**Product**

A spindle liner for a CNC lathe: a removable guide that goes inside the draw tube and keeps thin bar on the spindle's axis.

**Who needs it and why**

- Small turning shops that run 8 mm bar on a lathe built for 45 mm bar. Loose bar whips, rattles and limits the speed.
- Setters change liners with the bar size. Other bar sizes for this lathe will follow.

**It must fit**

- Draw tube: plain 45 mm bore, open and deburred at the rear, 770 mm from rear mouth to chuck jaws with the tube forward; it draws back 12 mm. No changes to the lathe.
- Room behind the mouth, wherever the tube stands: 60 mm long, 60 mm across.
- Bar: bright round, 8 mm h9, bowed up to 1 mm in a metre. Bar reaching behind the spindle has its own support.

**Targets**

- Speed: 4,500 rpm, reached in 2 s.
- Bar stays within 1.5 mm of the spindle's axis along the guide.
- Guidance starts within 30 mm of the jaws; the liner never touches them.
- Bar enters from the rear, even 5 mm off centre, and can be drawn back without catching.
- A bar end may push on the liner with 150 N.
- Fitted and removed by hand, without tools, with no more than 60 N.
- Mass under 2 kg.
- Quiet running, and no marks on the bar.

**Environment**

- 5 to 60 °C, wet with coolant.

**Business**

- 100 a year.
- Middle-priced workshop accessory; tooling has to pay at this number.
- Processes and suppliers are open.

---

## What a loose 8 mm bar does

Steel bar of 8 mm weighs 0.39 kg/m. Over 770 mm between simple supports its first critical speed is about 1,600 rpm. With both ends clamped it is still only about 3,700 rpm, below the 4,500 rpm asked for. The bar therefore needs support along its length.

In an empty 45 mm tube the bar can move (45 − 8)/2 = 18.5 mm off the axis. At 4,500 rpm (471 rad/s), 0.32 kg of bar then presses outward with 0.32 × 0.0185 × 471² ≈ 1,300 N. Keeping it close to the axis removes most of that load.

The other cases are a 150 N push from a bar end, the run-up in 2 s, and warming to 60 °C in a steel tube that hardly grows.

## Filling the tube

| Layout | At the brief's limits | Verdict |
|---|---|---|
| Full-length aluminium liner | 1.2 litres × 2.7 = 3.2 kg; hard against bright bar | Too heavy |
| Full-length rigid plastic liner | About 1.7 kg in acetal, but a 9 mm hole 800 mm long is 89 diameters deep | Passes on mass; hard to bore straight, and rattles more |
| Guide discs on a spine | Light, and close discs would stop the whip | Several pieces to join; the bar end must find every disc |
| Full-length elastomer liner | About 1.56 kg, one piece, damps the bar | Chosen |

The liner is a thick polyurethane tube of about 90 Shore A: firm enough to hold its shape, yet softer than the bar. The wall is (44.5 − 9)/2 = 17.75 mm. Spin stress at the bore is about ρω²R²(3 + ν)/4 = 0.12 MPa, against some 30 MPa of strength.

## Two clearances that pull against each other

**In the draw tube.** Polyurethane grows about 0.00018 per °C, so 40 °C of warming adds 45 × 0.00018 × 40 = 0.32 mm to the diameter. The casting needs ±0.2 mm. Together they use the whole 0.5 mm of play, so the body is 44.5 mm. With 0.3 mm of play, the largest body would touch after only about 13 °C of warming.

**Round the bar.** A bow of 1 mm in a metre is 0.64 mm over 0.8 m. The bore is 9 mm, −0.1/+0.3, so the play is at least 0.9 mm and the bowed bar passes a straight bore. The bore's own bend may take up only 0.9 − 0.64 = 0.26 mm, but its position tolerance allows 0.4, so that must be tightened before release. An 8.5 mm bore to the same tolerance could leave 0.4 mm, and the bowed bar would press on it at the middle and both ends.

## Holding it without altering the lathe

A screwed flange would need holes in the tube and a tool at each change. A plain shoulder would stop the liner but neither centre nor grip it. A taper wedged in the mouth does all three jobs against a hand's push; the bar's 150 N needs the stop asked for below.

The taper is a trumpet: an R600 arc that leaves the body smoothly and steepens to 5° a side, then a short straight cone to 50 mm across. It is 45 mm wide 755 mm from the nose, where its slope is √(600 × 0.5)/600 = 0.029, or 1.7°. It locks as long as friction exceeds 0.029; the friction with coolant on it has still to be measured. A straight 5° cone would need 0.087.

A straight 1.7° cone would grip as well, but would take 95 mm to reach 50 mm across, most of it behind the mouth, where there is room for 60. The trumpet takes 58 mm in all, and its rising slope resists a hard push more and more.

A 50 N push at a friction of 0.6 gives about 1 N m of grip (0.6 × 50/0.63 × 0.0225). The run-up needs 0.0004 kg m² × 236 rad/s² ≈ 0.1 N m.

## Ends for the bar and the hand

- **Rear:** a cone 24 mm across, 30° a side and 13 mm deep. An 8 mm bar end lies wholly inside it when (24 − 8)/2 = 8 mm off centre.
- **Collar:** a bead 53 mm across with R3 edges, to pull the liner out by.
- **Nose:** an R3 outer edge finds the tube. A shallow dish, about 22 mm across with its rounded rim and 2.3 mm deep with the R1 edge at the bore, eases bar that is drawn back.
- **Length:** 805 mm, with each nose cut to suit its liner's own seat. With the tube forward, this puts the nose 15 mm from the jaws before the flare is pushed home. An 800 mm liner with its nose as cast would start guiding up to 41 mm from the jaws when the tube is drawn back. Curing that by length alone takes 11 mm more, and the jaws leave about 3. Cutting the nose takes out 6 mm of scatter either way, so 5 mm more length is enough.

## One casting, at 100 a year

| Piece | Material | Process | What it asks of the shape |
|---|---|---|---|
| Liner, 1 off | Cast polyurethane, hot-cured, of a coolant-resistant grade, orange throughout | Poured upright in a sectioned steel mould, round a ground core rod; nose then cut to suit the seat | One body diameter, straight through bore, round outer edges, widest end uppermost |

Injection moulding would not earn back its tool at 100 a year, and a wall of nearly 18 mm invites voids. Extrusion cannot form the flare. Drilling so deep in an elastomer would wander.

The mould is six short bored sections between two end caps, about 2% over size for shrinkage. Short sections are easier to bore and polish than one 800 mm cavity. Their five joints leave ring lines 0.1 mm high, the first about 120 mm from the nose and the rest at 135 mm pitch. I leave them on: the liner rides on them, and a swelling of the same height behind the nose carries that end. Cooling by 50 °C takes about 0.2 mm off the radius, so the sections slide off over the 0.1 mm lines towards the nose.

The rod is pulled to 2 kN. Its stiffness at the middle is then about 16 N/mm: 10 from tension (4T/L) and 6 from bending. That serves a bore position within 0.2 mm of the axis, checked on every liner; the tighter one, within 0.13 mm, has still to be proved. Another bar size needs another rod, with caps to guide it, and another cutter for the nose.

The casting is 7 mm longer than the liner and flat at the nose end, which a form cutter on a pilot in the bore then shapes. Nothing else is machined; the sprues are cut flush. No bought parts go into the product.

## From mould to spindle

Coat and stack the mould, set and tension the rod, heat, pour and gel. Draw the rod hot, let the casting cool by 50 °C, strip the sections, cure the liner lying straight, trim, and gauge when cool. Then, at 20 °C, slide it into a 730 mm gauge tube of 45 mm bore until the flare touches, hold it by the collar, and cut the nose 755 mm from the tube's mouth, within 0.5 mm.

On the lathe, with the spindle stopped, slide the liner in nose first, push the flare home, check that the jaws clear, close the rear cover and load the bar.

## Check against the brief

The model does not yet have two changes asked for here: a tighter bore position, and a stop against the tube's mouth.

| Target | Verdict |
|---|---|
| Fits 45 mm tube | Met at 20 °C: 0.3 to 0.7 mm of play on the body, 0.1 to 0.5 over the ring lines. To be tested hot: the largest liner's ring lines touch from about 33 °C, its body at 60 °C |
| Room behind the mouth, 60 × 60 mm | Met when fitted at 20 °C: 53 mm across; about 50 mm long, 54 with the largest body |
| 4,500 rpm in 2 s | Met on stress, and on dry grip at 20 °C. To be tested: running, and grip with coolant on the flare. Open: cooling to 5 °C shrinks the flare by about 0.1 mm, nearly all of the 0.12 mm that 2 mm of wedging squeezes it; what keeps it wedged then must be worked out |
| Bar within 1.5 mm of axis | Met: 0.65 mm nominal, 1.1 at the loosest sizes, 1.2 if the ring lines press flat |
| Guidance within 30 mm of jaws | Met, fitted at 20 °C: about 15 mm with the tube forward and 27 with it drawn back, counted to the end of the plain bore. At worst, 15 gap + 12 draw-back + 2.3 dish + 0.5 cutting = 29.8 mm before the flare is pushed home. The push takes off at least 2, and cooling to 5 °C adds 2 |
| Never touches jaws | To be tested: 15 − 0.5 cutting − 6 wedging − 5 growth leaves about 3.5 mm |
| Entry 5 mm off centre; draws back | Entry met, 8 mm; drawing back to be tested |
| 150 N bar push | To be tested with the stop that the next row asks for; without it the flare should wedge 4 to 6 mm deep |
| 60 N by hand | To be tested when cool and hand-seated: about 59 N to fit (9 to slide, 50 to wedge) and 54 N to free. Missed after a 150 N bar push: about 130 N to free it. Before release, a stop against the tube's mouth must take the bar's push, so that only the hand wedges the flare; it costs a second piece, set by hand at each fitting, as the seat varies by 3.5 mm either way, and by about 2 for 15 °C. Still to be worked out: how it keeps its setting on soft polyurethane at 4,500 rpm, and how wide an end face the tube gives it |
| Under 2 kg | Met: 1.56 kg |
| Quiet, no marks | To be tested |
| 5 to 60 °C, coolant | To be tested for swelling |
| Price, tooling at 100 a year | Not costed: the piece price, and the mould, rod and cutter spread over 100 a year, must be worked out before release |

**Weak spots still open.** The liner rides 0.15 mm off the axis and adds 1.56 × 0.00015 × 471² ≈ 52 N of unbalance, nearly 90 N at the smallest size; the bar's whip can add 80 N. The liner cannot reach a spindle's balance grade, so speed should be raised in steps on the first run after a change. That does not cure it: the lathe's maker must be asked what unbalance the spindle may carry. If it is less, the soft body needs springy guides along its length that centre it cold and warm, as a closer fit would bind when warm. A hot liner should cool before it is drawn out; cooling does not undo swelling, so the coolant test must measure the pull as well.

design.py (build123d, millimetres) builds the pieces and their assembly, and ends with product, the parts list, where each made piece names the folder of its shop programs. Its other words: order: each copy with the way it comes from, and how far; stands: false if it is held, hung or bolted down; mounted: what a wall, door or bench holds; part_of: the larger machine; yearly: how many are made in a year; spec: the ratings, loads, sizes and flows of such a product; tolerances: datums, sizes and fits that matter, by piece.

FILE: design.py
"""Cast polyurethane spindle liner: guides 8 mm bar through the draw tube of a CNC lathe."""
from math import radians, sqrt, tan

from build123d import *


BAR_D = 8  # bright round bar, EN 10278 h9
BORE_D = 9
DRAW_TUBE_D = 45  # bore of the lathe's draw tube
PLAY = 0.5  # the closest slip fit that leaves 0.2 for the casting's scatter and 0.3 for growth at 60 C
BODY_D = DRAW_TUBE_D - PLAY
LENGTH = 805  # made to suit the lathe
NOSE_GAP = 15  # to the jaws, draw tube forward: room for wedging and 5 of growth when warm
NOSE_SPARE = 7  # cast on beyond LENGTH, so that each nose can be cut to suit its liner's own seat

NOSE_R = 3
DISH_D = 20
DISH_DEPTH = 1.5
DISH_R = 8
MOUTH_R = 1

# Collar: a rounded bead to pull the liner out by
COLLAR_D = 53
RIM_WIDTH = 7
RIM_R = 3  # on both edges of the rim
SHOULDER_ANGLE = 30  # a side
BLEND_R = 5

# Trumpet flare: it wedges in the mouth of the draw tube, which so centres, holds and drives the liner
FLARE_D = 50  # where it meets the collar
FLARE_ANGLE = 5  # a side, at its wide end
FLARE_R = 600
FLARE_END = LENGTH - RIM_WIDTH - (COLLAR_D - FLARE_D) / 2 / tan(radians(SHOULDER_ANGLE))
FLARE_CORNER = FLARE_END - (FLARE_D - BODY_D) / 2 / tan(radians(FLARE_ANGLE))
FLARE_START = FLARE_CORNER - FLARE_R * tan(radians(FLARE_ANGLE / 2))
SEAT = FLARE_START + sqrt(FLARE_R * PLAY)  # from the nose to where the flare is as wide as the tube

LEAD_IN_D = 24  # cone that steers the bar into the bore
LEAD_IN_ANGLE = 30  # a side
LEAD_IN_DEPTH = (LEAD_IN_D - BORE_D) / 2 / tan(radians(LEAD_IN_ANGLE))

# Ring seams, where the sections of the mould meet
SEAM_COUNT = 5
SEAM_FIRST = 120
SEAM_PITCH = 135
SEAM_WIDTH = 0.6
SEAM_HEIGHT = 0.1
SEAMS = [SEAM_FIRST + i * SEAM_PITCH for i in range(SEAM_COUNT)]

# A low swelling behind the nose, as high as the seams: the liner rides on it and on them
SWELL_WIDTH = 4
SWELL_START = NOSE_R + NOSE_SPARE  # stays whole wherever the nose is cut


def make_liner():
    """One casting along Z, with its nose at z = 0."""
    bore, body, collar = BORE_D / 2, BODY_D / 2, COLLAR_D / 2
    corners = [  # radius, height, rounding
        (bore, DISH_DEPTH, MOUTH_R),
        (DISH_D / 2, 0, DISH_R),
        (body, 0, NOSE_R),
        (body, FLARE_CORNER, FLARE_R),
        (FLARE_D / 2, FLARE_END, BLEND_R),
        (collar, LENGTH - RIM_WIDTH, RIM_R),
        (collar, LENGTH, RIM_R),
        (LEAD_IN_D / 2, LENGTH, 0),
        (bore, LENGTH - LEAD_IN_DEPTH, 0),
    ]
    with BuildPart() as liner:
        # Body, flare, collar and bore
        with BuildSketch(Plane.XZ) as section:
            Polygon(*[(r, z) for r, z, _ in corners], align=None)
            for r, z, rounding in corners:
                if rounding:
                    fillet(section.vertices().sort_by_distance((r, z))[0], rounding)
        revolve(axis=Axis.Z)

        # Ring seams and the swelling at the nose
        with BuildSketch(Plane.XZ):
            with Locations(*[(body, z) for z in SEAMS]):
                Ellipse(SEAM_HEIGHT, SEAM_WIDTH / 2)
            with BuildLine():
                swell = SagittaArc((body, SWELL_START), (body, SWELL_START + SWELL_WIDTH), -SEAM_HEIGHT)
                Line(swell @ 1, swell @ 0)
            make_face()
        revolve(axis=Axis.Z)
    return liner.part


AXIS_HEIGHT = COLLAR_D / 2

if __name__ == "__main__":
    liner = make_liner()
    assembly = Compound(children=[
        Location((0, 0, AXIS_HEIGHT), (-90, 0, 0)) * liner,  # Liner-1
    ])

product = {
    "name": "Polyurethane lathe spindle liner, 9 mm bore",
    "yearly": 100,
    "part_of": "CNC lathe",
    "pieces": {
        "Liner": {"folder": "liner", "material": "cast polyurethane", "finish": "#f25a0f plastic"},
    },
    "order": [{"put": ["Liner-1"]}],
    "stands": False,
    "mounted": ["Liner-1"],  # by its flare, pushed home by hand in the draw tube
    "tolerances": {"Liner": {
        "datums": [[BODY_D / 2, 0, LENGTH / 2], [(LEAD_IN_D + COLLAR_D) / 4, 0, LENGTH]],
        "features": [{"at": [BODY_D / 2, 0, LENGTH / 2], "size": [-0.2, 0.2]},
                     {"at": [0, 0, LENGTH / 2], "d": BORE_D, "size": [-0.1, 0.3], "position": 0.4},
                     # The nose is cut to suit the seat, so its distance from the rear face varies with it
                     {"at": [(DISH_D + BODY_D) / 4, 0, 0], "place": 4.5}],
    }},
    "spec": {
        "size": [COLLAR_D, LENGTH, COLLAR_D],
        "grams": 1560,
        "rpm": 4500,
        "use": "wet",  # coolant runs along the bore
        "celsius": [5, 60],
        # The draw tube has no public standard: it is measured on each lathe
        "mates": [["Liner-1", f"draw tube {DRAW_TUBE_D}, {SEAT + NOSE_GAP:.0f} from its mouth to the jaws"],
                  ["Liner-1", f"round bar {BAR_D}"]],
        "loads": [
            # The push of a bar that is fed against the lead-in
            {"on": "Liner-1", "newtons": 150, "way": [0, -1, 0], "at": [0, LENGTH, AXIS_HEIGHT + LEAD_IN_D / 2]},
            # At top speed and the loosest sizes: the whip of the bar, and the liner's own unbalance.
            # Both turn with the spindle and are spread along the length
            {"on": "Liner-1", "newtons": 80, "way": [0, 0, -1], "at": [0, LENGTH / 2, AXIS_HEIGHT - BORE_D / 2]},
            {"on": "Liner-1", "newtons": 90, "way": [0, 0, -1], "at": [0, LENGTH / 2, AXIS_HEIGHT - BODY_D / 2]},
        ],
    },
}
